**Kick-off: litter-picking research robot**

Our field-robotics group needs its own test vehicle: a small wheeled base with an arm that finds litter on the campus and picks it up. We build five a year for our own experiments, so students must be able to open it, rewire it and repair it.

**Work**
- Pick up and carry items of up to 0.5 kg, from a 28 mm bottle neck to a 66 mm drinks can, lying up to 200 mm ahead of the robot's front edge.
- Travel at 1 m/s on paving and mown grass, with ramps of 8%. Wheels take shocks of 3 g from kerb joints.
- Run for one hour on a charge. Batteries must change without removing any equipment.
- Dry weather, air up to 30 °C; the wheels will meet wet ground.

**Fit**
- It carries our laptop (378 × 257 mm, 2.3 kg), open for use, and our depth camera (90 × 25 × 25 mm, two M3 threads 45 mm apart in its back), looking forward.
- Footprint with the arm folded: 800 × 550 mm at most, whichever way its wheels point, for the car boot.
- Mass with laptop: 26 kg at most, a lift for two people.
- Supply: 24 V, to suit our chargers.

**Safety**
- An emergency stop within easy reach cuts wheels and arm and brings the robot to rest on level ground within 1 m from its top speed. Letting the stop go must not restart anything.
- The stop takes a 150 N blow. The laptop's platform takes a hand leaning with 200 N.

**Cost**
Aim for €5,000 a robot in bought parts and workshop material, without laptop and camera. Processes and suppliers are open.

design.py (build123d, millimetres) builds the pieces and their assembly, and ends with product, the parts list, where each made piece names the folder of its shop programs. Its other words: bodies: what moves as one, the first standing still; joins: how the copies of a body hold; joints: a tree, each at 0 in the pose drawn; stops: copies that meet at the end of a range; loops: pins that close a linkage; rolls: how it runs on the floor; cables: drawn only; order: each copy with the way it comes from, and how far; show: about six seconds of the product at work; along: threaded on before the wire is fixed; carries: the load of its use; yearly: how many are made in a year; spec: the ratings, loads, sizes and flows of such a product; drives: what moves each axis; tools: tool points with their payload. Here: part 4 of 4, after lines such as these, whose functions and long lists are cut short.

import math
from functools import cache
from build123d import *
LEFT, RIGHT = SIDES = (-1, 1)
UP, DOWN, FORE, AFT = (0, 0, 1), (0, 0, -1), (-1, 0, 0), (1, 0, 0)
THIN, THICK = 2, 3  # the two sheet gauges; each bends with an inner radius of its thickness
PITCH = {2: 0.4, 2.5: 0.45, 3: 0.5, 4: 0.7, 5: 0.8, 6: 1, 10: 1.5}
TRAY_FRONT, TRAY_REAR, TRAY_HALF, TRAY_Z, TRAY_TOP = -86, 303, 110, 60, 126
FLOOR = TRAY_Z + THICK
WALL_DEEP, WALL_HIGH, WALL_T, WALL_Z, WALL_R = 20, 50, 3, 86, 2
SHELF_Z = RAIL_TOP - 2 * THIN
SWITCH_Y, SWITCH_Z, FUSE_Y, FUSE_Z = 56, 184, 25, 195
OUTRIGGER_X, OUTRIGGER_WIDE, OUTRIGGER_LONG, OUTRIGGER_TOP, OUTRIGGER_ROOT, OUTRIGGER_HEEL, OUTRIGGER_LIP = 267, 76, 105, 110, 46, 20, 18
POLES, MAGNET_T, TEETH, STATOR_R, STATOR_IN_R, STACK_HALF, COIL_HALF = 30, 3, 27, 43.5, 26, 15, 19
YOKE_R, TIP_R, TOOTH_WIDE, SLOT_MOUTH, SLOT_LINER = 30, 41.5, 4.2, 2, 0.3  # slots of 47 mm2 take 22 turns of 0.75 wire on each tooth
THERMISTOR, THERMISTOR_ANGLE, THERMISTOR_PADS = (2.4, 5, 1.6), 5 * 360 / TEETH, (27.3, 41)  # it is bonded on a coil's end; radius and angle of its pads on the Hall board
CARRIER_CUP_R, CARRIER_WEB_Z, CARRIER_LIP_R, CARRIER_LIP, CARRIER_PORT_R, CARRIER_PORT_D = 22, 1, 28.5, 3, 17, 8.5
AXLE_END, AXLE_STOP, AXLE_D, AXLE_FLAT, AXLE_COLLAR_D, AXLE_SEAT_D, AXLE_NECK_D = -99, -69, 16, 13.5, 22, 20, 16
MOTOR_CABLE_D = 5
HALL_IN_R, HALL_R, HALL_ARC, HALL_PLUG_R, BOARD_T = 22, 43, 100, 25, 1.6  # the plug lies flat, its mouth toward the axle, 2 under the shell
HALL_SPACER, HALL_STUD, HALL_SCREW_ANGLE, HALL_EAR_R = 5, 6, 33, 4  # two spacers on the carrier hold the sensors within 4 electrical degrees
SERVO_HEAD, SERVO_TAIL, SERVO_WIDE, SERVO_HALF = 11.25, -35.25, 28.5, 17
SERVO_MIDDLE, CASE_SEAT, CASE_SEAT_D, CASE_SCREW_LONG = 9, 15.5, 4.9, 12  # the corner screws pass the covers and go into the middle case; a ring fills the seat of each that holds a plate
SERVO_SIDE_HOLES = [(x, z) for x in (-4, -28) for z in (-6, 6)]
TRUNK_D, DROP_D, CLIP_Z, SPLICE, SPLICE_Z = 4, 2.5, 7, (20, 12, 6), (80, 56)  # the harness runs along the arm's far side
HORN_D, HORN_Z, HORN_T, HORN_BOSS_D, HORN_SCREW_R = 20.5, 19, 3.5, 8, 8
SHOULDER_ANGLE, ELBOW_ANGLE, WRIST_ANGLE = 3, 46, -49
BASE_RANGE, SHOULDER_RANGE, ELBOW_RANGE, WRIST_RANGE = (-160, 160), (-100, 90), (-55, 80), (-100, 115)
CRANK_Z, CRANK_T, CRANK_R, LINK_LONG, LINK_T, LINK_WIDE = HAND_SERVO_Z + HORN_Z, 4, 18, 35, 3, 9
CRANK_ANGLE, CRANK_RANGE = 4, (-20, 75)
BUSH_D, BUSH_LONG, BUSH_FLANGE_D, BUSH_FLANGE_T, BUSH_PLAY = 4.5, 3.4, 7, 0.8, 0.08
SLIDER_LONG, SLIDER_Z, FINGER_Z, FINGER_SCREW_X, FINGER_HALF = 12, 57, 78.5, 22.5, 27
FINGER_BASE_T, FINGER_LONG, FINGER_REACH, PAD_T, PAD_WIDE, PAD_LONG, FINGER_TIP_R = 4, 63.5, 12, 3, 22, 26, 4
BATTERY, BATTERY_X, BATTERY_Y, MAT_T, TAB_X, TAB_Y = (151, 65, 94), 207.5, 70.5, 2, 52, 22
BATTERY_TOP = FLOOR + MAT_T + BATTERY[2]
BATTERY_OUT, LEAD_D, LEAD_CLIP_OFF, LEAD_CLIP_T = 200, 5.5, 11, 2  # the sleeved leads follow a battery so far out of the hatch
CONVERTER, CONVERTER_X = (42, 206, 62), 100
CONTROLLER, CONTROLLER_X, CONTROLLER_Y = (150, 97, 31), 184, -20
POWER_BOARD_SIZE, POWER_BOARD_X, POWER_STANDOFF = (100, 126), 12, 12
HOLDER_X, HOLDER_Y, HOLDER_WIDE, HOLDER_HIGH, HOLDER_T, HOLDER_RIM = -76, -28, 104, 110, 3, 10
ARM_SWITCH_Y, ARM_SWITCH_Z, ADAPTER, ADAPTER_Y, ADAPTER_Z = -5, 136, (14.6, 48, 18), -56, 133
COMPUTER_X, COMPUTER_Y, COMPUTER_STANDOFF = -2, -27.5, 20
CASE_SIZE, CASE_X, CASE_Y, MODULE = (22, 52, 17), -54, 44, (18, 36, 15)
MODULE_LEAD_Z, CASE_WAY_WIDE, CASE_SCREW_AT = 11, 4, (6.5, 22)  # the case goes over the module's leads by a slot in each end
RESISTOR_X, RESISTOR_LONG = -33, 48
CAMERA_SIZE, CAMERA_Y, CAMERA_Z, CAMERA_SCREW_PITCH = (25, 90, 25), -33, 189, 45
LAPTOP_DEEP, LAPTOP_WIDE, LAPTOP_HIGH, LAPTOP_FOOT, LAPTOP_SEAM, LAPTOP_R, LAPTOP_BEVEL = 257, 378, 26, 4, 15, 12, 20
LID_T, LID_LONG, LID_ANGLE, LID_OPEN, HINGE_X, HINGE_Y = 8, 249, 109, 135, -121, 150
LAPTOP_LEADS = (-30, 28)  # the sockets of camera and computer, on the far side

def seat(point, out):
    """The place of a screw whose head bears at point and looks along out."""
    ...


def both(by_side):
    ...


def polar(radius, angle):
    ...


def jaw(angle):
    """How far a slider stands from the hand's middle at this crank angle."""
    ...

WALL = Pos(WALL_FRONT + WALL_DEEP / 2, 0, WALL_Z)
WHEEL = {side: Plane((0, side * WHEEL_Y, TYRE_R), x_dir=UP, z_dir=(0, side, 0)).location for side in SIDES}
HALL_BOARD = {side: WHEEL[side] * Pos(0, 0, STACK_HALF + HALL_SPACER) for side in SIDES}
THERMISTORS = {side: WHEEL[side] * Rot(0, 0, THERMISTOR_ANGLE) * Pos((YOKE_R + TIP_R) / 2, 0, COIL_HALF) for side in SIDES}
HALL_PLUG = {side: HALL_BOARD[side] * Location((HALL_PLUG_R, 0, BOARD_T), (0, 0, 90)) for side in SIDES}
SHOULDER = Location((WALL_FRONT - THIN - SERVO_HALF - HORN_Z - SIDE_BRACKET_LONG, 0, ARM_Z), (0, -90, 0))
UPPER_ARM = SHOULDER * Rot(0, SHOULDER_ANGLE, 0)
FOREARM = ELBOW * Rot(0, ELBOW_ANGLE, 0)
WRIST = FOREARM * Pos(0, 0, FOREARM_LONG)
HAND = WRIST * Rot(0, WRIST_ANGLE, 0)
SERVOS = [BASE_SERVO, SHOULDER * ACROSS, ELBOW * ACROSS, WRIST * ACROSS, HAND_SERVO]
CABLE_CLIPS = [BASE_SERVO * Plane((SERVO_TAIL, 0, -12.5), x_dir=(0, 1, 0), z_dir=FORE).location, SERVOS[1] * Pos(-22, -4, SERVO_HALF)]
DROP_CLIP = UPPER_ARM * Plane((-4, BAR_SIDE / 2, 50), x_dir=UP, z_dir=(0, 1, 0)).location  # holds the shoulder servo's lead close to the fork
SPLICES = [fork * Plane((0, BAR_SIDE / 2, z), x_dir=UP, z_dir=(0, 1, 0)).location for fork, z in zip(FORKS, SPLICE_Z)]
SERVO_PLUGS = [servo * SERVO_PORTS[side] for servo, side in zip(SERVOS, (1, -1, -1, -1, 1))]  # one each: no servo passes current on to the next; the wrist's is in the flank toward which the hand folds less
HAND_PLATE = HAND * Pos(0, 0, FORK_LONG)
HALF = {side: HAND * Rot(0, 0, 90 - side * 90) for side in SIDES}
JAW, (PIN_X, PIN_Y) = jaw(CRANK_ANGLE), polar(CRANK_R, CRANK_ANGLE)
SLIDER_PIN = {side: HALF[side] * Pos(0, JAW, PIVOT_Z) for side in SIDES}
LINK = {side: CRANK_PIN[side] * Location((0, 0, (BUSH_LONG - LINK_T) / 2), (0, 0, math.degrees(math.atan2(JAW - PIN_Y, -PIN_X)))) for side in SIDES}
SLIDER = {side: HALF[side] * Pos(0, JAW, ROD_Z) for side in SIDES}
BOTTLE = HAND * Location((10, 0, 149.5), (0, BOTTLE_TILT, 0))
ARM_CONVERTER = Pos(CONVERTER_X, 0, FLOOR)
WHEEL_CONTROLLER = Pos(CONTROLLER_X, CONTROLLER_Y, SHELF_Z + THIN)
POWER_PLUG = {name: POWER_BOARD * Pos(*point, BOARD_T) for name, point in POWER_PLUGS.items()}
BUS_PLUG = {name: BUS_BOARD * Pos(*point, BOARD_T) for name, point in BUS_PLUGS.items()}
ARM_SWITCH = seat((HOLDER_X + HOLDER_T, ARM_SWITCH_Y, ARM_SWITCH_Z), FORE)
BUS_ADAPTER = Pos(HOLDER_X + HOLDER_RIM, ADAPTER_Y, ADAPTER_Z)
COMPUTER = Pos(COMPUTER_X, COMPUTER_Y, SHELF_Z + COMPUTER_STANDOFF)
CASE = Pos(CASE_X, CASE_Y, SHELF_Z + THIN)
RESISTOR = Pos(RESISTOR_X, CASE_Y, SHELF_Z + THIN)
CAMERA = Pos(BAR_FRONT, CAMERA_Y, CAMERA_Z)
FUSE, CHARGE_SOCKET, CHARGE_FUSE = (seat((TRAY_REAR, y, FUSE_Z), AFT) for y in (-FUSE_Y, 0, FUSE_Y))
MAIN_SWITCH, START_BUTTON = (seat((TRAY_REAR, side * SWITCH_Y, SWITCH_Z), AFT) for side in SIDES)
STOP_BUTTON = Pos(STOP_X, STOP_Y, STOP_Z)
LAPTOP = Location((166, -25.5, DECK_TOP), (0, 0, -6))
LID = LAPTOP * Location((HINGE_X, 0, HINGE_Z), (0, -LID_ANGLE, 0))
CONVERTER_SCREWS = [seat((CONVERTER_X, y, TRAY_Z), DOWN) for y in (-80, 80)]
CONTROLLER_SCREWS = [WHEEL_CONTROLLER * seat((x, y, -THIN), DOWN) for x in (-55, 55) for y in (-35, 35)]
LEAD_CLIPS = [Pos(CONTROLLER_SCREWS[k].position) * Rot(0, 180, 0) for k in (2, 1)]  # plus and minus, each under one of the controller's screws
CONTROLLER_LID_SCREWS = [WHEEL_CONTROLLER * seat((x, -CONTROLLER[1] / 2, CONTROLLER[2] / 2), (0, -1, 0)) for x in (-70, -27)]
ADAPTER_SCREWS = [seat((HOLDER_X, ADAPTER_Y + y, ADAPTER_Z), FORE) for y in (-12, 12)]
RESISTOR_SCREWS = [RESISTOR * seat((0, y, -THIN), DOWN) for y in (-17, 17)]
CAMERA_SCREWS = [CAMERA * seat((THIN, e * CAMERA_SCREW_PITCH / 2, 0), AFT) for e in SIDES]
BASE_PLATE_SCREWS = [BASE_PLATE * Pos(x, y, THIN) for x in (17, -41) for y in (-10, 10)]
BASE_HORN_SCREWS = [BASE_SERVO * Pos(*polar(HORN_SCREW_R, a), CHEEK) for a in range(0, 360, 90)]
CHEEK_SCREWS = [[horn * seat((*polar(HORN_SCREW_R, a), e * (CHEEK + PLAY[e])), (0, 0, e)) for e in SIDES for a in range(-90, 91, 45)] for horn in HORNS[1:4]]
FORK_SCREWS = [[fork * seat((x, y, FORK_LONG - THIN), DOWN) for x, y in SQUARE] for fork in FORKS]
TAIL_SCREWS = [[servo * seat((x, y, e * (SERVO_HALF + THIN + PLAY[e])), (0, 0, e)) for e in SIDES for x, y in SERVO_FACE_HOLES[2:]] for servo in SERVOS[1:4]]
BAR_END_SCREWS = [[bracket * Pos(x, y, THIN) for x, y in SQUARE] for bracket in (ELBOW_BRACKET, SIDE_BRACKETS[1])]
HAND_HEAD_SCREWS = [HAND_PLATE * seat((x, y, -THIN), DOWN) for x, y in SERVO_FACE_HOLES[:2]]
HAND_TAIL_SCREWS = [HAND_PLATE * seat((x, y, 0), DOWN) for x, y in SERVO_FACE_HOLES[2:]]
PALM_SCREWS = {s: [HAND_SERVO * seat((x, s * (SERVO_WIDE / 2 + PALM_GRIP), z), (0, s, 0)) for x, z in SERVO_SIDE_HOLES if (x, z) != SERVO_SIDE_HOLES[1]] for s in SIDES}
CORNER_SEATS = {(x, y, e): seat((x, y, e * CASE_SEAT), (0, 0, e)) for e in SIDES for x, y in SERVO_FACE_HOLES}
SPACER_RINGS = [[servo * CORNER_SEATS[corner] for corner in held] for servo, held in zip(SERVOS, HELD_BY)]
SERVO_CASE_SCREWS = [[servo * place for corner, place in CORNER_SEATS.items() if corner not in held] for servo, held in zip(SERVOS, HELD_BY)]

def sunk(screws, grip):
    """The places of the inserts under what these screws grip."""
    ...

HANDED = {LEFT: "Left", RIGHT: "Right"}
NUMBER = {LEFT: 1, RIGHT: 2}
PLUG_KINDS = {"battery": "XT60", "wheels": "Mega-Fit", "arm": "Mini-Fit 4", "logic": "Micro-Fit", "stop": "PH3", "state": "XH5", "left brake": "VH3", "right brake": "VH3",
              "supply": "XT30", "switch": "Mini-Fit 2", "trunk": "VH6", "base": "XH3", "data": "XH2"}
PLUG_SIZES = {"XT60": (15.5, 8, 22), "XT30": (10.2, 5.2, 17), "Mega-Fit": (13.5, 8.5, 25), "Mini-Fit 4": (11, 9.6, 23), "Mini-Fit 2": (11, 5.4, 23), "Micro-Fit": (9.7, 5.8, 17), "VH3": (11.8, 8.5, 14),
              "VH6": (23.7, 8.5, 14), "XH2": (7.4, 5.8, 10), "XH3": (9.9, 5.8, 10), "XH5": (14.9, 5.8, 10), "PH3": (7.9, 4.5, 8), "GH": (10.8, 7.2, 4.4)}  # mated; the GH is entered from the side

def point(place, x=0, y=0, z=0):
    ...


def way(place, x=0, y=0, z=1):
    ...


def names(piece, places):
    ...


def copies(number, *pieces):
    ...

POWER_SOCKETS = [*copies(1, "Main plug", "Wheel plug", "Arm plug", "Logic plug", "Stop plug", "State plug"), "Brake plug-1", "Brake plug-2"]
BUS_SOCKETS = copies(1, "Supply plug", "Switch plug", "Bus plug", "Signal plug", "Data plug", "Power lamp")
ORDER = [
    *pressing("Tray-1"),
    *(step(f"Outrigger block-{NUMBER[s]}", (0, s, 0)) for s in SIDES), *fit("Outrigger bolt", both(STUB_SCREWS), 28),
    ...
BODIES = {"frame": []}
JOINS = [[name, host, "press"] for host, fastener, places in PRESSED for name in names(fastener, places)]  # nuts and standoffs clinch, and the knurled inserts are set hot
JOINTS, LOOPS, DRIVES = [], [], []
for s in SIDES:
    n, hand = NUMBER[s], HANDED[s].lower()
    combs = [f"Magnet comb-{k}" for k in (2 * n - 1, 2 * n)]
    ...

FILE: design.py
JOINS += [[name, "Power board-1", "solder"] for name in POWER_SOCKETS]
JOINS += [[name, "Bus board-1", "solder"] for name in BUS_SOCKETS]
JOINS += [[f"Computer socket-{k}", "Computer-1", "solder"] for k in (1, 2, 3)] + [[f"Battery strap-{k}", "Tray-1", "tie"] for k in (1, 2)]
JOINS += [["Battery mat-1", "Tray-1", "glue"], ["Hatch trim-1", "Rear panel-1", "glue"], ["Laptop touch pad-1", "Laptop top case-1", "glue"]]
JOINS += [[f"Laptop strip-{k}", host, "glue"] for k in (1, 2) for host in ("Deck-1", "Laptop base-1")]

case_screws = [names("Case screw", screws) for screws in SERVO_CASE_SCREWS]
BODIES["shoulder"] = ["Servo horn-1", "Side bracket-1", "Servo-2", *case_screws[1], *names("Horn screw", BASE_HORN_SCREWS), *names("Through screw", TAIL_SCREWS[0])]
for k, (body, own) in enumerate((("upper arm", ["Upper arm bar-1", "Elbow bracket-1"]), ("forearm", ["Forearm bar-1", "Side bracket-2"]), ("hand", ["Hand plate-1", "Left palm-1", "Right palm-1"]))):
    BODIES[body] = [*own, f"Servo horn-{k + 2}", f"Servo idler-{k + 1}", f"Fork-{k + 1}", f"Servo-{k + 3}", *case_screws[k + 2], *names("Horn screw", CHEEK_SCREWS[k])]
    if body != "hand":
        BODIES[body] += names("Link screw", FORK_SCREWS[k] + BAR_END_SCREWS[k]) + names("Through screw", TAIL_SCREWS[k + 1])
BODIES["hand"] += [f"Guide rod-{k}" for k in range(1, 5)] + names("Plate screw", FORK_SCREWS[2]) + names("Hand screw", HAND_HEAD_SCREWS) + names("Through screw", HAND_TAIL_SCREWS) + names("Servo screw", both(PALM_SCREWS))
for n, body in enumerate(("frame", "shoulder", "upper arm", "forearm", "hand"), 1):
    rings = names("Spacer ring", SPACER_RINGS[n - 1])
    BODIES[body] += [f"Servo plug-{n}", *rings]
    JOINS += [[name, f"Servo-{n}", "press"] for name in rings]
    JOINS.append([f"Servo plug-{n}", f"Servo-{n}", "press"])  # a plug with a friction lock
for copy, host, body in (("Cable clip-1", "Servo-1", "frame"), ("Cable clip-2", "Servo-2", "shoulder"), ("Servo lead clip-1", "Upper arm bar-1", "upper arm"),
                         ("Harness splice-1", "Upper arm bar-1", "upper arm"), ("Harness splice-2", "Forearm bar-1", "forearm")):
    BODIES[body].append(copy)
    JOINS.append([copy, host, "glue"])
BODIES["lid"] = ["Laptop lid-1", "Laptop screen-1"]
BODIES["bottle"] = ["Bottle-1", "Bottle cap-1", "Bottle label-1"]

# The ranges are the arm's own. Apron, ground and a held bottle narrow them in use, which the planner allows for.
ARM_AXES = [("base roll", "frame", "shoulder", BASE_RANGE, 0), ("shoulder", "shoulder", "upper arm", SHOULDER_RANGE, SHOULDER_ANGLE), ("elbow", "upper arm", "forearm", ELBOW_RANGE, ELBOW_ANGLE),
            ("wrist", "forearm", "hand", WRIST_RANGE, WRIST_ANGLE), ("gripper", "hand", "crank", CRANK_RANGE, CRANK_ANGLE)]
for k, (name, on, moves, limits, angle) in enumerate(ARM_AXES):
    JOINTS.append({"name": name, "type": "hinge", "on": on, "moves": moves, "at": point(SERVOS[k]), "axis": way(SERVOS[k]), "range": [limit - angle for limit in limits]})
    DRIVES.append({"joint": name, "by": copies(k + 1, "Servo", "Servo horn"), "rated": 1.6, "peak": 4.1, "speed": 276})  # rated: stall torque over 2.5
JOINTS[-2]["after"] = {"shoulder": 30, "elbow": -60}  # the arm unfolds before the wrist has room for its whole range

for s in SIDES:
    hand = HANDED[s].lower()
    JOINTS += [
        {"name": f"{hand} link", "type": "hinge", "on": "crank", "moves": f"{hand} link", "at": point(LINK[s], z=LINK_T / 2), "axis": way(HAND)},
        {"name": f"{hand} finger", "type": "slide", "on": "hand", "moves": f"{hand} finger", "at": point(SLIDER[s]), "axis": way(HALF[s], 0, 1, 0), "range": [jaw(angle) - JAW for angle in CRANK_RANGE]},
    ]
    LOOPS.append({"between": [f"{hand} link", f"{hand} finger"], "at": point(SLIDER_PIN[s], z=BUSH_LONG / 2), "axis": way(HAND)})
JOINTS += [
    {"name": "lid", "type": "hinge", "on": "frame", "moves": "lid", "at": point(LID), "axis": way(LID, 0, 1, 0), "range": [LID_ANGLE - LID_OPEN, LID_ANGLE], "holds_by": ["Laptop top case-1", "Laptop lid-1"]},
    {"name": "bottle", "type": "slide", "on": "hand", "moves": "bottle", "at": point(BOTTLE, z=-18), "axis": way(BOTTLE, z=-1), "range": [0, 8], "comes_out": True, "holds_by": ["Finger pad-1", "Bottle-1"]},
]


def cable(d, finish, *corners):
    """A cable along straight runs, its corners rounded. A body's name holds for the corners after it."""
    run, body = [], "frame"
    for corner in corners:
        if isinstance(corner, str):
            body = corner
        else:
            run.append((body, Vector(corner)))
    ways = [(b[1] - a[1]).normalized() for a, b in zip(run, run[1:])]
    longs = [(b[1] - a[1]).length for a, b in zip(run, run[1:])]
    turns = [0, *(math.tan(math.radians(a.get_angle(b)) / 2) for a, b in zip(ways, ways[1:])), 0]
    through = [(*run[0], ways[0])]
    for k in range(1, len(run) - 1):
        radius = min(4.5 * d, *(longs[i] / (turns[i] + turns[i + 1]) for i in (k - 1, k)))
        through += [(run[k][0], run[k][1] + heading * e * radius * turns[k], heading) for e, heading in ((-1, ways[k - 1]), (1, ways[k]))]
    through.append((*run[-1], ways[-1]))
    through = [a for k, a in enumerate(through) if k == 0 or (a[1] - through[k - 1][1]).length > 0.5]
    return {"d": d, "finish": finish, "through": [[name, [round(v, 2) for v in at], [round(v, 4) for v in heading]] for name, at, heading in through]}


def leaving(place, start, run, x=0, y=0):
    """The first two corners of a cable that leaves a plug along its z."""
    return point(place, x, y, start), point(place, x, y, start + run)


def servo_port(k, run):
    """The first two corners of a lead at this servo's plug."""
    return leaving(SERVO_PLUGS[k], 0.5, run)


def splice_port(k, end, aside, run):
    """The first two corners of a cable at a splice; end 1 looks toward the hand."""
    return [point(SPLICES[k], end * (SPLICE[0] / 2 + out), aside, SPLICE[2] / 2) for out in (0, run)]


def clipped(clip, before, after):
    """The corners on either side of a clip, and its mouth between them."""
    return [point(clip, x, 0, CLIP_Z) for x in (before, math.copysign(4, before), after)]


def from_plug(name, run, x=0, y=0):
    """The first two corners of a cable at a plug of the power board or the bus board."""
    return leaving((POWER_PLUG | BUS_PLUG)[name], PLUG_SIZES[PLUG_KINDS[name]][2], run, x, y)


def link_between(a, b, radii):
    """A short wire between the side lugs of two parts in the panel."""
    start, end = (Vector(point(place, z=-24)) for place in (a, b))
    heading = (end - start).normalized()
    return start + heading * radii[0], end - heading * radii[1]


def motor_lead(side):
    """From the coils through the carrier's port and the hollow axle into the tray."""
    return [point(WHEEL[side], x, 0, z) for x, z in ((CARRIER_PORT_R, COIL_HALF + 2), (CARRIER_PORT_R, -4), (0, -22), (0, AXLE_END - 24))]


RED, BLACK, GREY, WHITE = "red rubber", "black rubber", "grey rubber", "white rubber"
PANEL_BACK = TRAY_REAR - 30
BOOT_X, BOOT_Z, INNER_TAB, OUTER_TAB = BATTERY_X + TAB_X - 10, BATTERY_TOP + 7, BATTERY_Y - TAB_Y, BATTERY_Y + TAB_Y
CONTROLLER_Z, CONTROLLER_FRONT, CONTROLLER_SIDE = SHELF_Z + THIN + 18, CONTROLLER_X - CONTROLLER[0] / 2 - 6, CONTROLLER_Y + CONTROLLER[1] / 2 + 4
CONVERTER_FRONT, CONVERTER_Z = CONVERTER_X - CONVERTER[0] / 2 - 6, FLOOR + 50
PORT_Z = BOARD_T + 3
PLUS_CLIP, MINUS_CLIP = (clip * Pos(0, LEAD_CLIP_OFF) for clip in LEAD_CLIPS)
LINK_LOOP_X, PLUS_LOOP_X, MINUS_LOOP_X = 145, 110, (150, 245)  # the batteries' leads lie in loops over them, each 15 or more longer than the way out asks

# Supply rails:
#   24 V, 30 A peak: two 12 V 9 Ah batteries in series > 30 A fuse > main switch > power board. The batteries' three leads are 4 mm2 in a braided sleeve.
#     The charge socket joins between fuse and switch, through a 5 A fuse of its own.
#   24 V drives, 28.5 A peak: behind the power board's ideal diode and main relay. It feeds the wheel controller (2 x 11 A at its limit, 2 x 4.5 A rated;
#     three phases and six wires for the Hall sensors and the thermistor to each hub motor) and, through a 10 A fuse, the arm converter (6.5 A).
#     Nothing flows back past the diode: the controller's shunt regulator puts what the motors give, 175 W at most, into the brake resistor at 29 V.
#     The controller brakes and reverses with 5.5 A, 6 N m, at most: the casters would lift at 8 N m.
#   24 V run, 0.4 A, taken ahead of the diode: 750 mA fuse > stop button > start button, bridged by a relay that holds itself. It feeds the precharge and
#     the main relay, which closes 0.7 s after the drives' rail has reached 80 %, on a step of 3.3 V. Releasing the stop button starts nothing.
#   24 V enable, 40 mA: from the run line, once the main relay has closed. It wakes the wheel controller and the arm converter, which take 35 mA
#     together until then, and lifts the two brake relays. So a stop cuts wheels and arm twice, by the main relay and by this line.
#     A dry contact tells the computer the latch's state, and an optocoupler whether the drives' rail is live, which shows a welded relay.
#   Wheel brakes: at rest the brake relays join each motor's phases through three 1.5 ohm resistors, so the stop button, the main switch and a blown fuse
#     all brake: 5.6 N m a wheel at 2 m/s, and a stop in 0.9 m. There is no parking brake: on an 8 % ramp the robot creeps at 0.25 m/s.
#   12 V, 12 A: arm converter > arm switch > bus board > five servos, 2.3 A each at stall, each with its own driver, encoder and 3 A plug, and its own
#     3 A fuse on the bus board. The trunk has a supply core of 0.25 mm2 for each of the four outer servos, a return of 1 mm2 (9.2 A at most) and the data core.
#     The data wire comes from the bus adapter. The servos have no brake: the stop button lets the arm sink.
#   5 V, 5 A: 3 A fuse ahead of the diode > logic converter > computer > bus adapter. The computer commands the wheel controller over CAN, which
#     stops the wheels if commands fail or the batteries run low. The laptop runs on its own battery and feeds the camera over USB 3.
CABLES = [
    cable(LEAD_D, BLACK, *((x, side * INNER_TAB, BOOT_Z) for x, side in ((BOOT_X, LEFT), (LINK_LOOP_X, LEFT), (LINK_LOOP_X, RIGHT), (BOOT_X, RIGHT)))),  # battery to battery
    cable(LEAD_D, BLACK, (BOOT_X, -OUTER_TAB, BOOT_Z), (230, -OUTER_TAB, BOOT_Z), (200, -84, 174), (PLUS_LOOP_X, -80, 174), (PLUS_LOOP_X, -44, 175), *clipped(PLUS_CLIP, 60, -13), (PANEL_BACK, -FUSE_Y, FUSE_Z - 6)),  # plus to the fuse
    cable(4, RED, *link_between(FUSE, MAIN_SWITCH, (7, 10))),  # fuse to the main switch
    cable(4, RED, (PANEL_BACK, -SWITCH_Y - 6, SWITCH_Z + 1), (92, -SWITCH_Y - 6, SWITCH_Z + 1), (92, 12, 150), *from_plug("battery", 56, -3.6)[::-1]),  # main switch to the power board
    cable(LEAD_D, BLACK, (BOOT_X, OUTER_TAB, BOOT_Z), (MINUS_LOOP_X[0], OUTER_TAB, BOOT_Z), (MINUS_LOOP_X[0], 59, 174), (MINUS_LOOP_X[1], 59, 175), (MINUS_LOOP_X[1], 26, 182), *clipped(MINUS_CLIP, -50, 23),
          (96, 23, 136), *from_plug("battery", 38, 3.6)[::-1]),  # minus to the power board
    cable(2, RED, *link_between(CHARGE_SOCKET, CHARGE_FUSE, (7, 7))),  # charge socket to its fuse
    cable(3, RED, *((x, y, FUSE_Z + 4) for x, y in ((PANEL_BACK, FUSE_Y), (263, FUSE_Y), (263, -FUSE_Y), (PANEL_BACK, -FUSE_Y)))),  # charge fuse to the fuse's far side
    cable(2, BLACK, (PANEL_BACK, 0, FUSE_Z - 6), (112, 0, 185), (100, 16, 131), (68, 19, 128), *from_plug("battery", 20, 6.5, -2.5)[::-1]),  # charge socket to minus
    cable(3, GREY, point(STOP_BUTTON, -10, 0, -25), point(STOP_BUTTON, -60, 0, -25), (268, 126, 208), (279, SWITCH_Y, 208), (279, SWITCH_Y, SWITCH_Z + 10)),  # stop button to the start button
    cable(3, GREY, (PANEL_BACK, SWITCH_Y + 7, SWITCH_Z + 2), (117, SWITCH_Y + 7, SWITCH_Z + 2), (108, 64, 142), (60, 40, 150), *from_plug("stop", 56)[::-1]),  # both buttons to the power board
    cable(2, GREY, *from_plug("state", 30, 2.5), (30, 30, 118), (66, 34, 138), (84, 40, 226), (130, 60, 222), (CONTROLLER_X - 15, 58, 218), (CONTROLLER_X - 15, 44, CONTROLLER_Z), (CONTROLLER_X - 15, CONTROLLER_SIDE, CONTROLLER_Z)),  # enable
    cable(2, GREY, *from_plug("state", 48, -2.5), (38, 34, 168), (38, 32, 214), point(COMPUTER, -7, 60, PORT_Z), point(COMPUTER, -7, 42.5, PORT_Z)),  # the stop circuit's state to the computer
    cable(7, BLACK, *from_plug("wheels", CONTROLLER_Z - TRAY_Z - POWER_STANDOFF - BOARD_T - PLUG_SIZES["Mega-Fit"][2]), (CONTROLLER_FRONT, CONTROLLER_Y - 8, CONTROLLER_Z)),  # 24 V to the wheel controller
    cable(MOTOR_CABLE_D, BLACK, *motor_lead(LEFT), (56, -48, CONTROLLER_Z), (CONTROLLER_FRONT, CONTROLLER_Y - 28, CONTROLLER_Z)),  # left motor
    cable(MOTOR_CABLE_D, BLACK, *motor_lead(RIGHT), (56, 56, CONTROLLER_Z), (CONTROLLER_X - 40, 56, CONTROLLER_Z), (CONTROLLER_X - 40, CONTROLLER_SIDE, CONTROLLER_Z)),  # right motor
    cable(4, BLACK, *from_plug("left brake", 44), (68, CONTROLLER_Y - 33.5, CONTROLLER_Z), (CONTROLLER_FRONT, CONTROLLER_Y - 33.5, CONTROLLER_Z)),  # left motor's phases to its brake relay
    cable(4, BLACK, *from_plug("right brake", 10), (64, 47, 124), (68, 50, CONTROLLER_Z), (CONTROLLER_X - 45.5, 50, CONTROLLER_Z), (CONTROLLER_X - 45.5, CONTROLLER_SIDE, CONTROLLER_Z)),  # right motor's phases to its brake relay
    *(cable(1.2, GREY, point(WHEEL[s], CARRIER_PORT_R - 1, 0, COIL_HALF - 1), point(HALL_BOARD[s], CARRIER_PORT_R - 1, 0, BOARD_T + 2), point(HALL_PLUG[s], 0, PLUG_SIZES["GH"][1] / 2, 2)) for s in SIDES),  # Hall wires
    *(cable(1.5, RED, *(point(WHEEL[s], *at, COIL_HALF - 1.5) for at in ((CARRIER_PORT_R, 0), polar(CARRIER_PORT_R - 0.5, -a), polar(YOKE_R + SLOT_LINER, -a - 10)))) for s in SIDES for a in (50, 62, 74)),  # phase leads
    *(cable(0.8, WHITE, point(THERMISTORS[s], -THERMISTOR[0] / 2, 0, THERMISTOR[2] / 2), *(point(WHEEL[s], *polar(THERMISTOR_PADS[0], a), z) for a, z in (
        (THERMISTOR_ANGLE, COIL_HALF + THERMISTOR[2] / 2), (54, STACK_HALF + 1.5), (THERMISTOR_PADS[1], STACK_HALF + 1.5), (THERMISTOR_PADS[1], STACK_HALF + HALL_SPACER)))) for s in SIDES),  # thermistor to the Hall board
    cable(4, RED, *from_plug("arm", 26), (64, -26, 122), (54, -62, CONVERTER_Z), (CONVERTER_FRONT, -62, CONVERTER_Z)),  # 24 V and enable to the arm converter
    cable(4, RED, (CONVERTER_FRONT, 62, CONVERTER_Z), (48, 62, CONVERTER_Z), (20, 10, 156), *from_plug("supply", 24)[::-1]),  # 12 V to the bus board
    cable(4, RED, *from_plug("switch", 20), (-19, ARM_SWITCH_Y, ARM_SWITCH_Z), point(ARM_SWITCH, z=-16)),  # arm switch
    cable(3, RED, *from_plug("logic", 54), (40, 64, 170), (42, 64, 206), (10, 64, 214), (-34, 86, 248), (-60, 88, 236), (CASE_X, 86, 206), point(CASE, 0, MODULE[1] / 2, MODULE_LEAD_Z)),  # 24 V to the logic converter
    cable(3, BLACK, point(CASE, 0, -MODULE[1] / 2, MODULE_LEAD_Z), point(CASE, 0, -40, MODULE_LEAD_Z), (CASE_X + 4, 4, 232), (50, 0.5, 240), point(COMPUTER, 52, 28, PORT_Z), point(COMPUTER, 28, 28, PORT_Z)),  # 5 V to the computer
    cable(3, GREY, point(COMPUTER, 28, 10, PORT_Z), (70, -17.5, 218), (90, 66, 232), (CONTROLLER_X - 10, 66, 222), (CONTROLLER_X - 10, 52, CONTROLLER_Z), (CONTROLLER_X - 10, CONTROLLER_SIDE, CONTROLLER_Z)),  # CAN
    cable(3, BLACK, point(RESISTOR, 0, RESISTOR_LONG / 2, 13), point(RESISTOR, 0, 40, 13), (-16, 76, 222), (CONTROLLER_X + 15, 74, 218), (CONTROLLER_X + 15, 52, CONTROLLER_Z), (CONTROLLER_X + 15, CONTROLLER_SIDE, CONTROLLER_Z)),  # brake resistor
    *(cable(1.3, WHITE, *((x, -41 + 1.3 * k, z) for x, z in ((COMPUTER_X - 24.5, COMPUTER.position.Z + BOARD_T + 8.5), (COMPUTER_X - 24.5, 230), (-38, 230), (-38, 188), (-26, 170), (-26, 128), (point(BUS_ADAPTER, ADAPTER[0])[0], 128))))
      for k in range(4)),  # ribbon from the computer's header to the bus adapter
    cable(2.5, GREY, point(BUS_ADAPTER, ADAPTER[0], 5, -3), point(BUS_ADAPTER, 33, 5, -3), *from_plug("data", 13.4)[::-1]),  # bus adapter to the bus board
    cable(4, BLACK, point(CAMERA, -8, CAMERA_SIZE[1] / 2), point(CAMERA, -8, 64), (-92, 42, 222), (-50, 52, 232), (40, 150, 240), (130, 190, 250), point(LAPTOP, LAPTOP_LEADS[0], 218, 17), point(LAPTOP, LAPTOP_LEADS[0], LAPTOP_WIDE / 2 - 8, 19)),  # camera to the laptop
    cable(4, BLACK, point(COMPUTER, 28, -6, PORT_Z), (60, -33.5, 218), (90, 40, 244), (150, 175, 244), point(LAPTOP, 0, 218, 6), point(LAPTOP, LAPTOP_LEADS[1], 215, 21), point(LAPTOP, LAPTOP_LEADS[1], LAPTOP_WIDE / 2 - 8, 19)),  # computer to the laptop
    cable(DROP_D, BLACK, *from_plug("base", 12), (-34, -28, 168), (-35, 29, 160), (-70, 29, 136), (-96, 20, 128), *servo_port(0, 26)[::-1]),  # bus board to the base servo
    cable(TRUNK_D, BLACK, *from_plug("trunk", 16), (-26, 37, 164), (-70, 34, 137), (-96, 27, 129), *clipped(CABLE_CLIPS[0], 38, -24), (-114, 80, 56), (-147.5, 80, 64),
          "shoulder", *clipped(CABLE_CLIPS[1], -16.5, 10), point(SHOULDER, 0, 27, 4), "upper arm", point(UPPER_ARM, 4, 27, 34), *splice_port(0, -1, 2.5, 16)[::-1]),  # trunk; its bow winds round the base as the arm rolls
    cable(DROP_D, BLACK, "shoulder", *servo_port(1, 14), "upper arm", point(UPPER_ARM, -16, -16, 26), point(UPPER_ARM, -17, 19, 31), *clipped(DROP_CLIP, -10, 8),
          *splice_port(0, -1, -3, 5)[::-1]),  # shoulder servo; its loop stays within 30 of the roll axis, and crosses under the fork with the slack that the rising arm takes up
    cable(DROP_D, BLACK, "upper arm", *splice_port(0, 1, -3, 7), *(point(UPPER_ARM, *at) for at in ((-14, 12, 101), (-17, -9, 101), (-32, -13, 117), (-14, -10, 128), (-14, -12, 151))), *servo_port(2, 8.5)[::-1]),  # elbow servo
    cable(TRUNK_D, BLACK, "upper arm", *splice_port(0, 1, 2.5, 6), point(UPPER_ARM, 3, 27, 111), point(UPPER_ARM, 11, 32, 142), "forearm", point(FOREARM, -2, 32, 4), point(FOREARM, 0, 27, 27), *splice_port(1, -1, 0, 6)[::-1]),  # trunk, over the elbow's axis
    cable(DROP_D, BLACK, "forearm", *splice_port(1, 1, -3, 12), point(FOREARM, -17, 12, 78), point(FOREARM, -20, 4, 90), *servo_port(3, 9)[::-1]),  # wrist servo; it lies close to the flank, clear of the hand at both ends of the range
    cable(DROP_D, BLACK, "forearm", *splice_port(1, 1, 3, 6), point(FOREARM, 2, 27, 88), point(WRIST, 4, 32, 0), "hand", point(HAND, -6, 40, 18), *servo_port(4, 22)[::-1]),  # gripper servo, over the wrist's axis
]

BLUE, ANODISED, BRIGHT, ZINC = "#2c4058 paint", "#1b1c20 anodised", "aluminium", "zinc steel"
SHEET, BAR, PROFILE = "aluminium 5052-H32", "aluminium 6061-T6", "aluminium 6063-T6"
MADE = [
    (SHEET, BLUE, "Tray", "Axle beam", "Apron", "Left rail", "Right rail", "Left rear post", "Right rear post", "Front post", "Rear panel", "Stop bracket", "Front shelf", "Rear shelf", "Camera bar", "Deck foot", "Deck support", "Deck bracket", "Deck"),
    (PROFILE, BLUE, "Front wall"),
    ("mild steel S235", BLUE, "Left outrigger", "Right outrigger"),
    (BAR, ANODISED, "Corner block", "Outrigger block"),
    (BAR, BRIGHT, "Axle block", "Axle cap", "Hub shell", "Hub cover", "Stator carrier"),
    ("mild steel S235", ZINC, "Rotor ring"),
    ("steel C45", "blackened steel", "Axle"),
    (SHEET, ANODISED, "Base plate", "Side bracket", "Elbow bracket", "Fork", "Hand plate"),
    (PROFILE, ANODISED, "Upper arm bar", "Forearm bar"),
    ("PETG", "black plastic", "Left palm", "Right palm", "Crank", "Link", "Slider", "Finger"),
    ("PETG", "#1d1f6e plastic", "Board holder", "Converter case"),
    ("ASA", "black plastic", "Magnet comb"),
    ("brass C360", "brass", "Pivot bush"),
    ("rubber NBR", "black rubber", "Finger pad", "Battery mat"),
    ("FR4", "green plastic", "Power board", "Bus board", "Hall board"),
]
# Screws that go into metal get medium thread locker; those in the inserts of printed pieces a nylon patch.
STANDARD = {
    "Frame screw": "ISO7380 M4x8", "Block screw": "ISO7380 M5x12", "Outrigger bolt": "ISO4762 M5x20", "Wall screw": "ISO4762 M5x12", "Bracket screw": "ISO7380 M4x10", "Clamp bolt": "ISO4762 M6x60", "Caster bolt": "ISO4017 M10x20",
    "Caster washer": "ISO7089 M10", "Cover screw": "ISO4762 M4x12", "Equipment screw": "ISO7380 M3x6", "Camera screw": "ISO7380 M3x5", "Adapter screw": "ISO7380 M3x14", "Finger screw": "ISO4762 M3x8", "Horn screw": "ISO4762 M2x4",
    "Servo screw": "ISO4762 M2.5x6", "Link screw": "ISO4762 M2.5x8", "Through screw": "ISO4762 M2.5x16", "Hand screw": "ISO4762 M2.5x20", "Plate screw": "ISO4762 M2.5x5", "Hall screw": "ISO7380 M3x4",
    "Clinch nut M4": "CLINCH M4", "Clinch nut M5": "CLINCH M5", "Clinch nut M6": "CLINCH M6", "Board standoff": "STANDOFF M3x12", "Computer standoff": "STANDOFF M2.5x20",
    "Insert M3": "INSERT M3x4", "Insert M2.5": "INSERT M2.5x4", "Guide rod": "ISO2338 5x60", "Dowel": "ISO2338 4x10", "Stator pin": "ISO2338 3x8", "Cover O-ring": "ORING 96x2",
    "Shell bearing inner ring": "BEARING 6201", "Shell bearing outer ring": "BEARING 6201", "Cover bearing inner ring": "BEARING 6003", "Cover bearing outer ring": "BEARING 6003",
}


def threads(mouths, d, deep, place=Location(), male=False, pitch=None):
    """Threads that run from these mouths into the piece that stands at place."""
    return [{"male": male, "d": d, "pitch": pitch or PITCH[d], "from": point(place.inverse() * mouth), "to": point(place.inverse() * mouth, z=-deep)} for mouth in mouths]


def bought(name, finish, material, grams, *tapped, **more):
    return {"bought": name, "finish": finish, "material": material, "grams": grams, **({"threads": sum(tapped, [])} if tapped else {}), **more}


SERVO = "bus servo XM430-W350 12 V 4.1 N m, 353:1 spur gearbox, absolute encoder, with horn and idler"
STATOR = "frameless outrunner motor stator 87 x 30, 27 teeth, keyway 3, wound for 24 V 80 W, 5 N m, 1.3 ohm"
CONTROLLER_UNIT = "dual brushless motor controller 24 V 2 x 15 A with CAN, enable input, two thermistor inputs and shunt regulator"
CASTER_UNIT, LAPTOP_UNIT, CAMERA_UNIT = "swivel castor 75 x 24 with M10 bolt hole, 50 kg", "15.6 inch laptop with its own battery and torque hinges", "stereo depth camera D435, USB 3, 5 V"
COMPUTER_UNIT, BOTTLE_UNIT, SWITCH_UNIT = "single-board computer 85 x 56 with CAN, 5 V 3 A", "empty 1 litre PET bottle", "toggle switch 12 V 15 A with red cap"
HORN_HOLES = [Pos(*polar(HORN_SCREW_R, a), HORN_Z) for a in range(0, 360, 45)]
ORIGIN = [Location()]
PIECES = {name: {"folder": name.lower().replace(" ", "_"), "material": material, "finish": finish} for material, finish, *pieces in MADE for name in pieces}
PIECES |= {name: {"bought": size} for name, size in STANDARD.items()}
for name in ("Frame screw", "Block screw", "Outrigger bolt", "Wall screw", "Bracket screw", "Caster bolt", "Caster washer", "Equipment screw", "Horn screw", "Servo screw", "Through screw", "Finger screw"):
    PIECES[name]["finish"] = ZINC
PIECES |= {
    "Servo": bought(SERVO, "#17181b plastic", "aluminium", 72,
                    threads(sunk(CORNER_SEATS.values(), CASE_SEAT - SERVO_MIDDLE), 2.5, SERVO_MIDDLE),
                    threads([seat((x, e * SERVO_WIDE / 2, z), (0, e, 0)) for x, z in SERVO_SIDE_HOLES for e in SIDES], 2.5, 3.5)),
    "Servo horn": bought(SERVO, BRIGHT, "aluminium", 6, threads(HORN_HOLES, 2, HORN_T)),
    "Servo idler": bought(SERVO, BRIGHT, "aluminium", 3, threads([Rot(180, 0, 0) * hole for hole in HORN_HOLES], 2, HORN_T)),
    "Cable clip": bought("self-adhesive stand-off clip for a 4 mm cable", "black plastic", "PA6", 0.4),
    "Servo lead clip": bought("self-adhesive stand-off clip for a 2.5 mm cable", "black plastic", "PA6", 0.3),
    "Lead clip": bought("screw-on stand-off clip for a 5.5 mm cable, M4", "black plastic", "PA6", 0.8),
    "Harness splice": bought("self-adhesive splice box for six soldered cores, 10 A", "black plastic", "PA6", 1.5),
    "Servo plug": bought("JST EH plug of the servo's own bus lead, 3 poles, 3 A", "dark grey plastic", "PA6", 0.2),
    "Case screw": bought(SERVO, "steel", "steel", 0.5, threads(ORIGIN, 2.5, CASE_SCREW_LONG, male=True)),
    "Spacer ring": bought("spacer ring 4.9 x 2.7 x 1.5", "black plastic", "PA6-GF30", 0.03),
    "Deck screw": bought("low-head socket screw DIN 7984 M6 x 10", ZINC, "steel", 4, threads(ORIGIN, 6, 10, male=True)),
    "Hall spacer": bought("hexagon spacer M3 x 5, male and female", "brass", "brass", 1, threads(ORIGIN, 3, HALL_STUD, male=True), threads([Pos(0, 0, HALL_SPACER)], 3, 3.5)),
    "Tyre": bought("solid tyre 200 x 60 with diamond tread, bore 116", "black rubber", "rubber", 1100),
    "Stator": bought(STATOR, "dark grey paint", "steel", 530),
    "Winding": bought(STATOR, "copper", "copper", 260),
    "Thermistor": bought("NTC thermistor 10 k with PTFE leads, to 200 C", "black plastic", "PBT", 0.1),
    "Magnet": bought("neodymium arc magnet N42SH 38 x 7.9 x 3", "chrome", "neodymium", 6.7),
    "Key": bought("parallel key DIN 6885 A 6 x 6 x 12", "steel", "steel", 3),
    "Shim": bought("shim ring DIN 988 12 x 18 x 0.5", "steel", "steel", 0.6),
    "Circlip": bought("circlip DIN 471 20 x 1.2", "blackened steel", "spring steel", 1.3, flexible=True),
    "Cable bush": bought("nylon cable bush 8.5 x 6.5 x 14", "black plastic", "PA6", 0.3),
    "Cable seal": bought("rubber sealing grommet for an 8.5 hole and a 5 mm cable", "black rubber", "rubber EPDM", 0.6),
    "Edge guard": bought("rubber edge grommet for a 21 x 7 slot", "black rubber", "rubber EPDM", 0.2),
    "Shaft seal": bought("shaft seal DIN 3760 17 x 30 x 6", "black rubber", "rubber NBR", 5),
    "Caster head": bought(CASTER_UNIT, ZINC, "steel", 70, threads([Pos(0, 0, OUTRIGGER_TOP - THICK)], 10, 18)),
    "Caster fork": bought(CASTER_UNIT, ZINC, "steel", 140),
    "Caster wheel": bought(CASTER_UNIT, "#8c9a9c plastic", "PP", 55),
    "Caster tread": bought(CASTER_UNIT, "#55585a plastic", "TPE", 35),
    "Battery": bought("sealed lead battery 12 V 9 Ah, 151 x 65 x 94", "#141416 plastic", "ABS", 2600),
    "Terminal boot": bought("6.3 mm receptacle in an insulating boot, 30 A", "#e6dfc4 plastic", "PVC", 3),
    "Battery strap": bought("hook-and-loop strap 20 x 600", "black fabric", "fabric", 12),
    "Hatch trim": bought("self-adhesive edge trim for 2 mm sheet, 68 long", "black plastic", "PVC", 2),
    "Arm converter": bought("DC converter 24 V to 12 V 12 A, short-circuit proof, with enable input, in an aluminium case", "#c4c6c2 paint", "aluminium", 520, threads(sunk(CONVERTER_SCREWS, THICK), 4, 7, ARM_CONVERTER)),
    "Logic converter": bought("potted DC converter 24 V to 5 V 5 A", "black plastic", "PBT", 20),
    "Wheel controller": bought(CONTROLLER_UNIT, "#151618 paint", "aluminium", 430, threads(sunk(CONTROLLER_SCREWS, THIN), 4, 8, WHEEL_CONTROLLER), threads(CONTROLLER_LID_SCREWS, 3, 6, WHEEL_CONTROLLER)),
    "Controller screw": bought(CONTROLLER_UNIT, ZINC, "steel", 0.5, threads(ORIGIN, 3, 5, male=True)),
    "Brake resistor": bought("brake resistor 4.7 ohm 50 W in an aluminium housing", "#9c9aa4 paint", "aluminium", 32, threads(sunk(RESISTOR_SCREWS, THIN), 3, 6, RESISTOR)),
    "Computer": bought(COMPUTER_UNIT, "#2f6a3c plastic", "FR4", 36),
    "Computer socket": bought(COMPUTER_UNIT, "steel", "steel", 5),
    "Bus adapter": bought("half-duplex servo bus adapter 5 V", "#a9a6cf plastic", "PC", 9, threads(sunk(ADAPTER_SCREWS, HOLDER_RIM), 3, 6, BUS_ADAPTER)),
    "Camera": bought(CAMERA_UNIT, BRIGHT, "aluminium", 68, threads(sunk(CAMERA_SCREWS, THIN), 3, 3.5, CAMERA)),
    "Camera window": bought(CAMERA_UNIT, "black plastic", "glass", 4),
    "Main plug": bought("XT60 board socket with plug, 30 A", "yellow plastic", "PA6", 7),
    "Wheel plug": bought("Molex Mega-Fit header with plug, 2 poles, 23 A", "black plastic", "PA6", 5),
    "Arm plug": bought("Molex Mini-Fit Plus header with plug, 4 poles, 11 A", "white plastic", "PA6", 3.5),
    "Logic plug": bought("Molex Micro-Fit header with plug, 2 poles, 5 A", "black plastic", "PA6", 1),
    "Stop plug": bought("JST PH header with plug, 3 poles, 2 A", "white plastic", "PA6", 0.4),
    "Supply plug": bought("XT30 board socket with plug, 15 A", "yellow plastic", "PA6", 2),
    "Switch plug": bought("Molex Mini-Fit Plus header with plug, 2 poles, 13 A", "white plastic", "PA6", 2),
    "Bus plug": bought("JST VH header with plug, 6 poles, 10 A", "white plastic", "PA6", 3),
    "Signal plug": bought("JST XH header with plug, 3 poles, 3 A", "white plastic", "PA6", 0.6),
    "Data plug": bought("JST XH header with plug, 2 poles, 3 A", "white plastic", "PA6", 0.4),
    "State plug": bought("JST XH header with plug, 5 poles, 3 A", "white plastic", "PA6", 1),
    "Brake plug": bought("JST VH header with plug, 3 poles, 10 A", "white plastic", "PA6", 1.5),
    "Hall plug": bought("JST GH side-entry header SM06B-GHS-TB with plug, 6 poles, 1 A", "white plastic", "PA6", 0.2),
    "Power lamp": bought("red LED 3 mm 2 V 10 mA", "red plastic", "PC", 0.2),
    "Arm switch": bought(SWITCH_UNIT, "black plastic", "PA6", 12, threads([Pos(0, 0, 9)], 12, 9, male=True, pitch=0.75)),
    "Switch cap": bought(SWITCH_UNIT, "#d8402c plastic", "PVC", 2),
    "Switch nut": bought("panel nut M12 x 0.75", "steel", "brass", 2, threads([Pos(0, 0, 3)], 12, 3, pitch=0.75)),
    "Fuse holder": bought("panel fuse holder with 30 A fuse, 32 V", "black plastic", "PA6", 14, threads(ORIGIN, 16, 10, male=True, pitch=1)),
    "Charge fuse holder": bought("panel fuse holder with 5 A fuse, 32 V", "black plastic", "PA6", 14, threads(ORIGIN, 16, 10, male=True, pitch=1)),
    "Charge socket": bought("charge socket GX16 with shrouded female contacts, 2 poles, 7 A", "chrome", "brass", 12, threads(ORIGIN, 16, 10, male=True, pitch=1)),
    "Main switch": bought("rotary battery switch 32 V 50 A, 22 mm", "black plastic", "PA6", 45, threads(ORIGIN, 22, 10, male=True, pitch=1)),
    "Stop button": bought("latching emergency stop button, 22 mm, normally closed, 24 V 3 A", "red plastic", "PA6", 35, threads(ORIGIN, 22, 10, male=True, pitch=1)),
    "Start button": bought("flush push button, 22 mm, normally open, 24 V 3 A", "green plastic", "PA6", 25, threads(ORIGIN, 22, 10, male=True, pitch=1)),
    "Panel nut M16": bought("insulating panel nut M16 x 1", "black plastic", "PA6", 0.5, threads([Pos(0, 0, 3)], 16, 3, pitch=1)),
    "Panel nut M22": bought("panel nut M22 x 1", "steel", "brass", 5, threads([Pos(0, 0, 3)], 22, 3, pitch=1)),
    "Laptop strip": bought("self-adhesive hook-and-loop tape 25 x 200, both halves", "black plastic", "PA6", 6),
    "Laptop base": bought(LAPTOP_UNIT, "#1e1f22 plastic", "PC-ABS", 1200),
    "Laptop top case": bought(LAPTOP_UNIT, "#a7b5cc paint", "aluminium", 380),
    "Laptop keyboard": bought(LAPTOP_UNIT, "#3a4350 plastic", "ABS", 160),
    "Laptop touch pad": bought(LAPTOP_UNIT, "#98aac8 plastic", "PC", 18),
    "Laptop button": bought(LAPTOP_UNIT, "#b4c2d8 plastic", "PC-ABS", 2),
    "Laptop lid": bought(LAPTOP_UNIT, "#1e1f22 plastic", "PC-ABS", 260),
    "Laptop screen": bought(LAPTOP_UNIT, "#46566a plastic", "glass", 300),
    "Bottle": bought(BOTTLE_UNIT, "clear", "PET", 55, prop=True),
    "Bottle cap": bought(BOTTLE_UNIT, "#e03a30 plastic", "HDPE", 3, prop=True),
    "Bottle label": bought(BOTTLE_UNIT, "#d63a32 plastic", "PP", 1, prop=True),
}
for name, tapped in {
    "Front wall": threads(sunk(BASE_PLATE_SCREWS, THIN), 3, WALL_T, WALL),
    "Hand plate": threads(sunk(FORK_SCREWS[2], THIN), 2.5, THICK, HAND_PLATE),
}.items():
    PIECES[name]["threads"] = tapped

product = {
    "name": "Litter-picking research robot with hub motors and a four-axis arm",
    "yearly": 5,
    "pieces": PIECES,
    "bodies": BODIES,
    "joins": JOINS,
    "joints": JOINTS,
    "loops": LOOPS,
    "stops": [{"joint": "lid", "at": LID_ANGLE, "between": ["Laptop lid-1", "Laptop top case-1"]}],
    "drives": DRIVES,
    "tools": [{"on": "Hand plate-1", "at": point(HAND, z=FINGER_Z + FINGER_LONG - PAD_LONG / 2), "payload_kg": 0.5}],
    "rolls": {"along": FORE, "wheels": [[f"{HANDED[s].lower()} {joint}", f"{piece}-{NUMBER[s]}"] for s in SIDES for joint, piece in (("wheel", "Tyre"), ("caster wheel", "Caster tread"))]},
    "cables": CABLES,
    "order": ORDER,
    "show": [
        {"move": {"roll": 300}, "seconds": 1.5},
        {"move": {"shoulder": 30, "elbow": -45, "wrist": 15}, "seconds": 1},
        {"move": {"base roll": 35}, "seconds": 0.7},
        {"move": {"base roll": 0}, "seconds": 0.7},
        {"move": {"shoulder": 0, "elbow": -93, "wrist": 42.5}, "seconds": 1.4},
        {"move": {"gripper": 65}, "seconds": 0.7},
    ],
    "carries": [{"on": ["Deck-1"], "newtons": 200}],  # a hand that leans on it
    "spec": {
        "grams": 23000,
        "volts": 24,
        "work": [{"drive": "gripper", "by": "motor", "out": "left finger", "travel": round(jaw(CRANK_RANGE[1]) - jaw(CRANK_RANGE[0])), "newtons": 10, "rated": 1600}],  # three times the grip that the payload needs; the servo's current limit sets it
        "loads": [{"on": "Stop button-1", "newtons": 150, "way": DOWN, "at": point(STOP_BUTTON, z=23)}],
    },
}
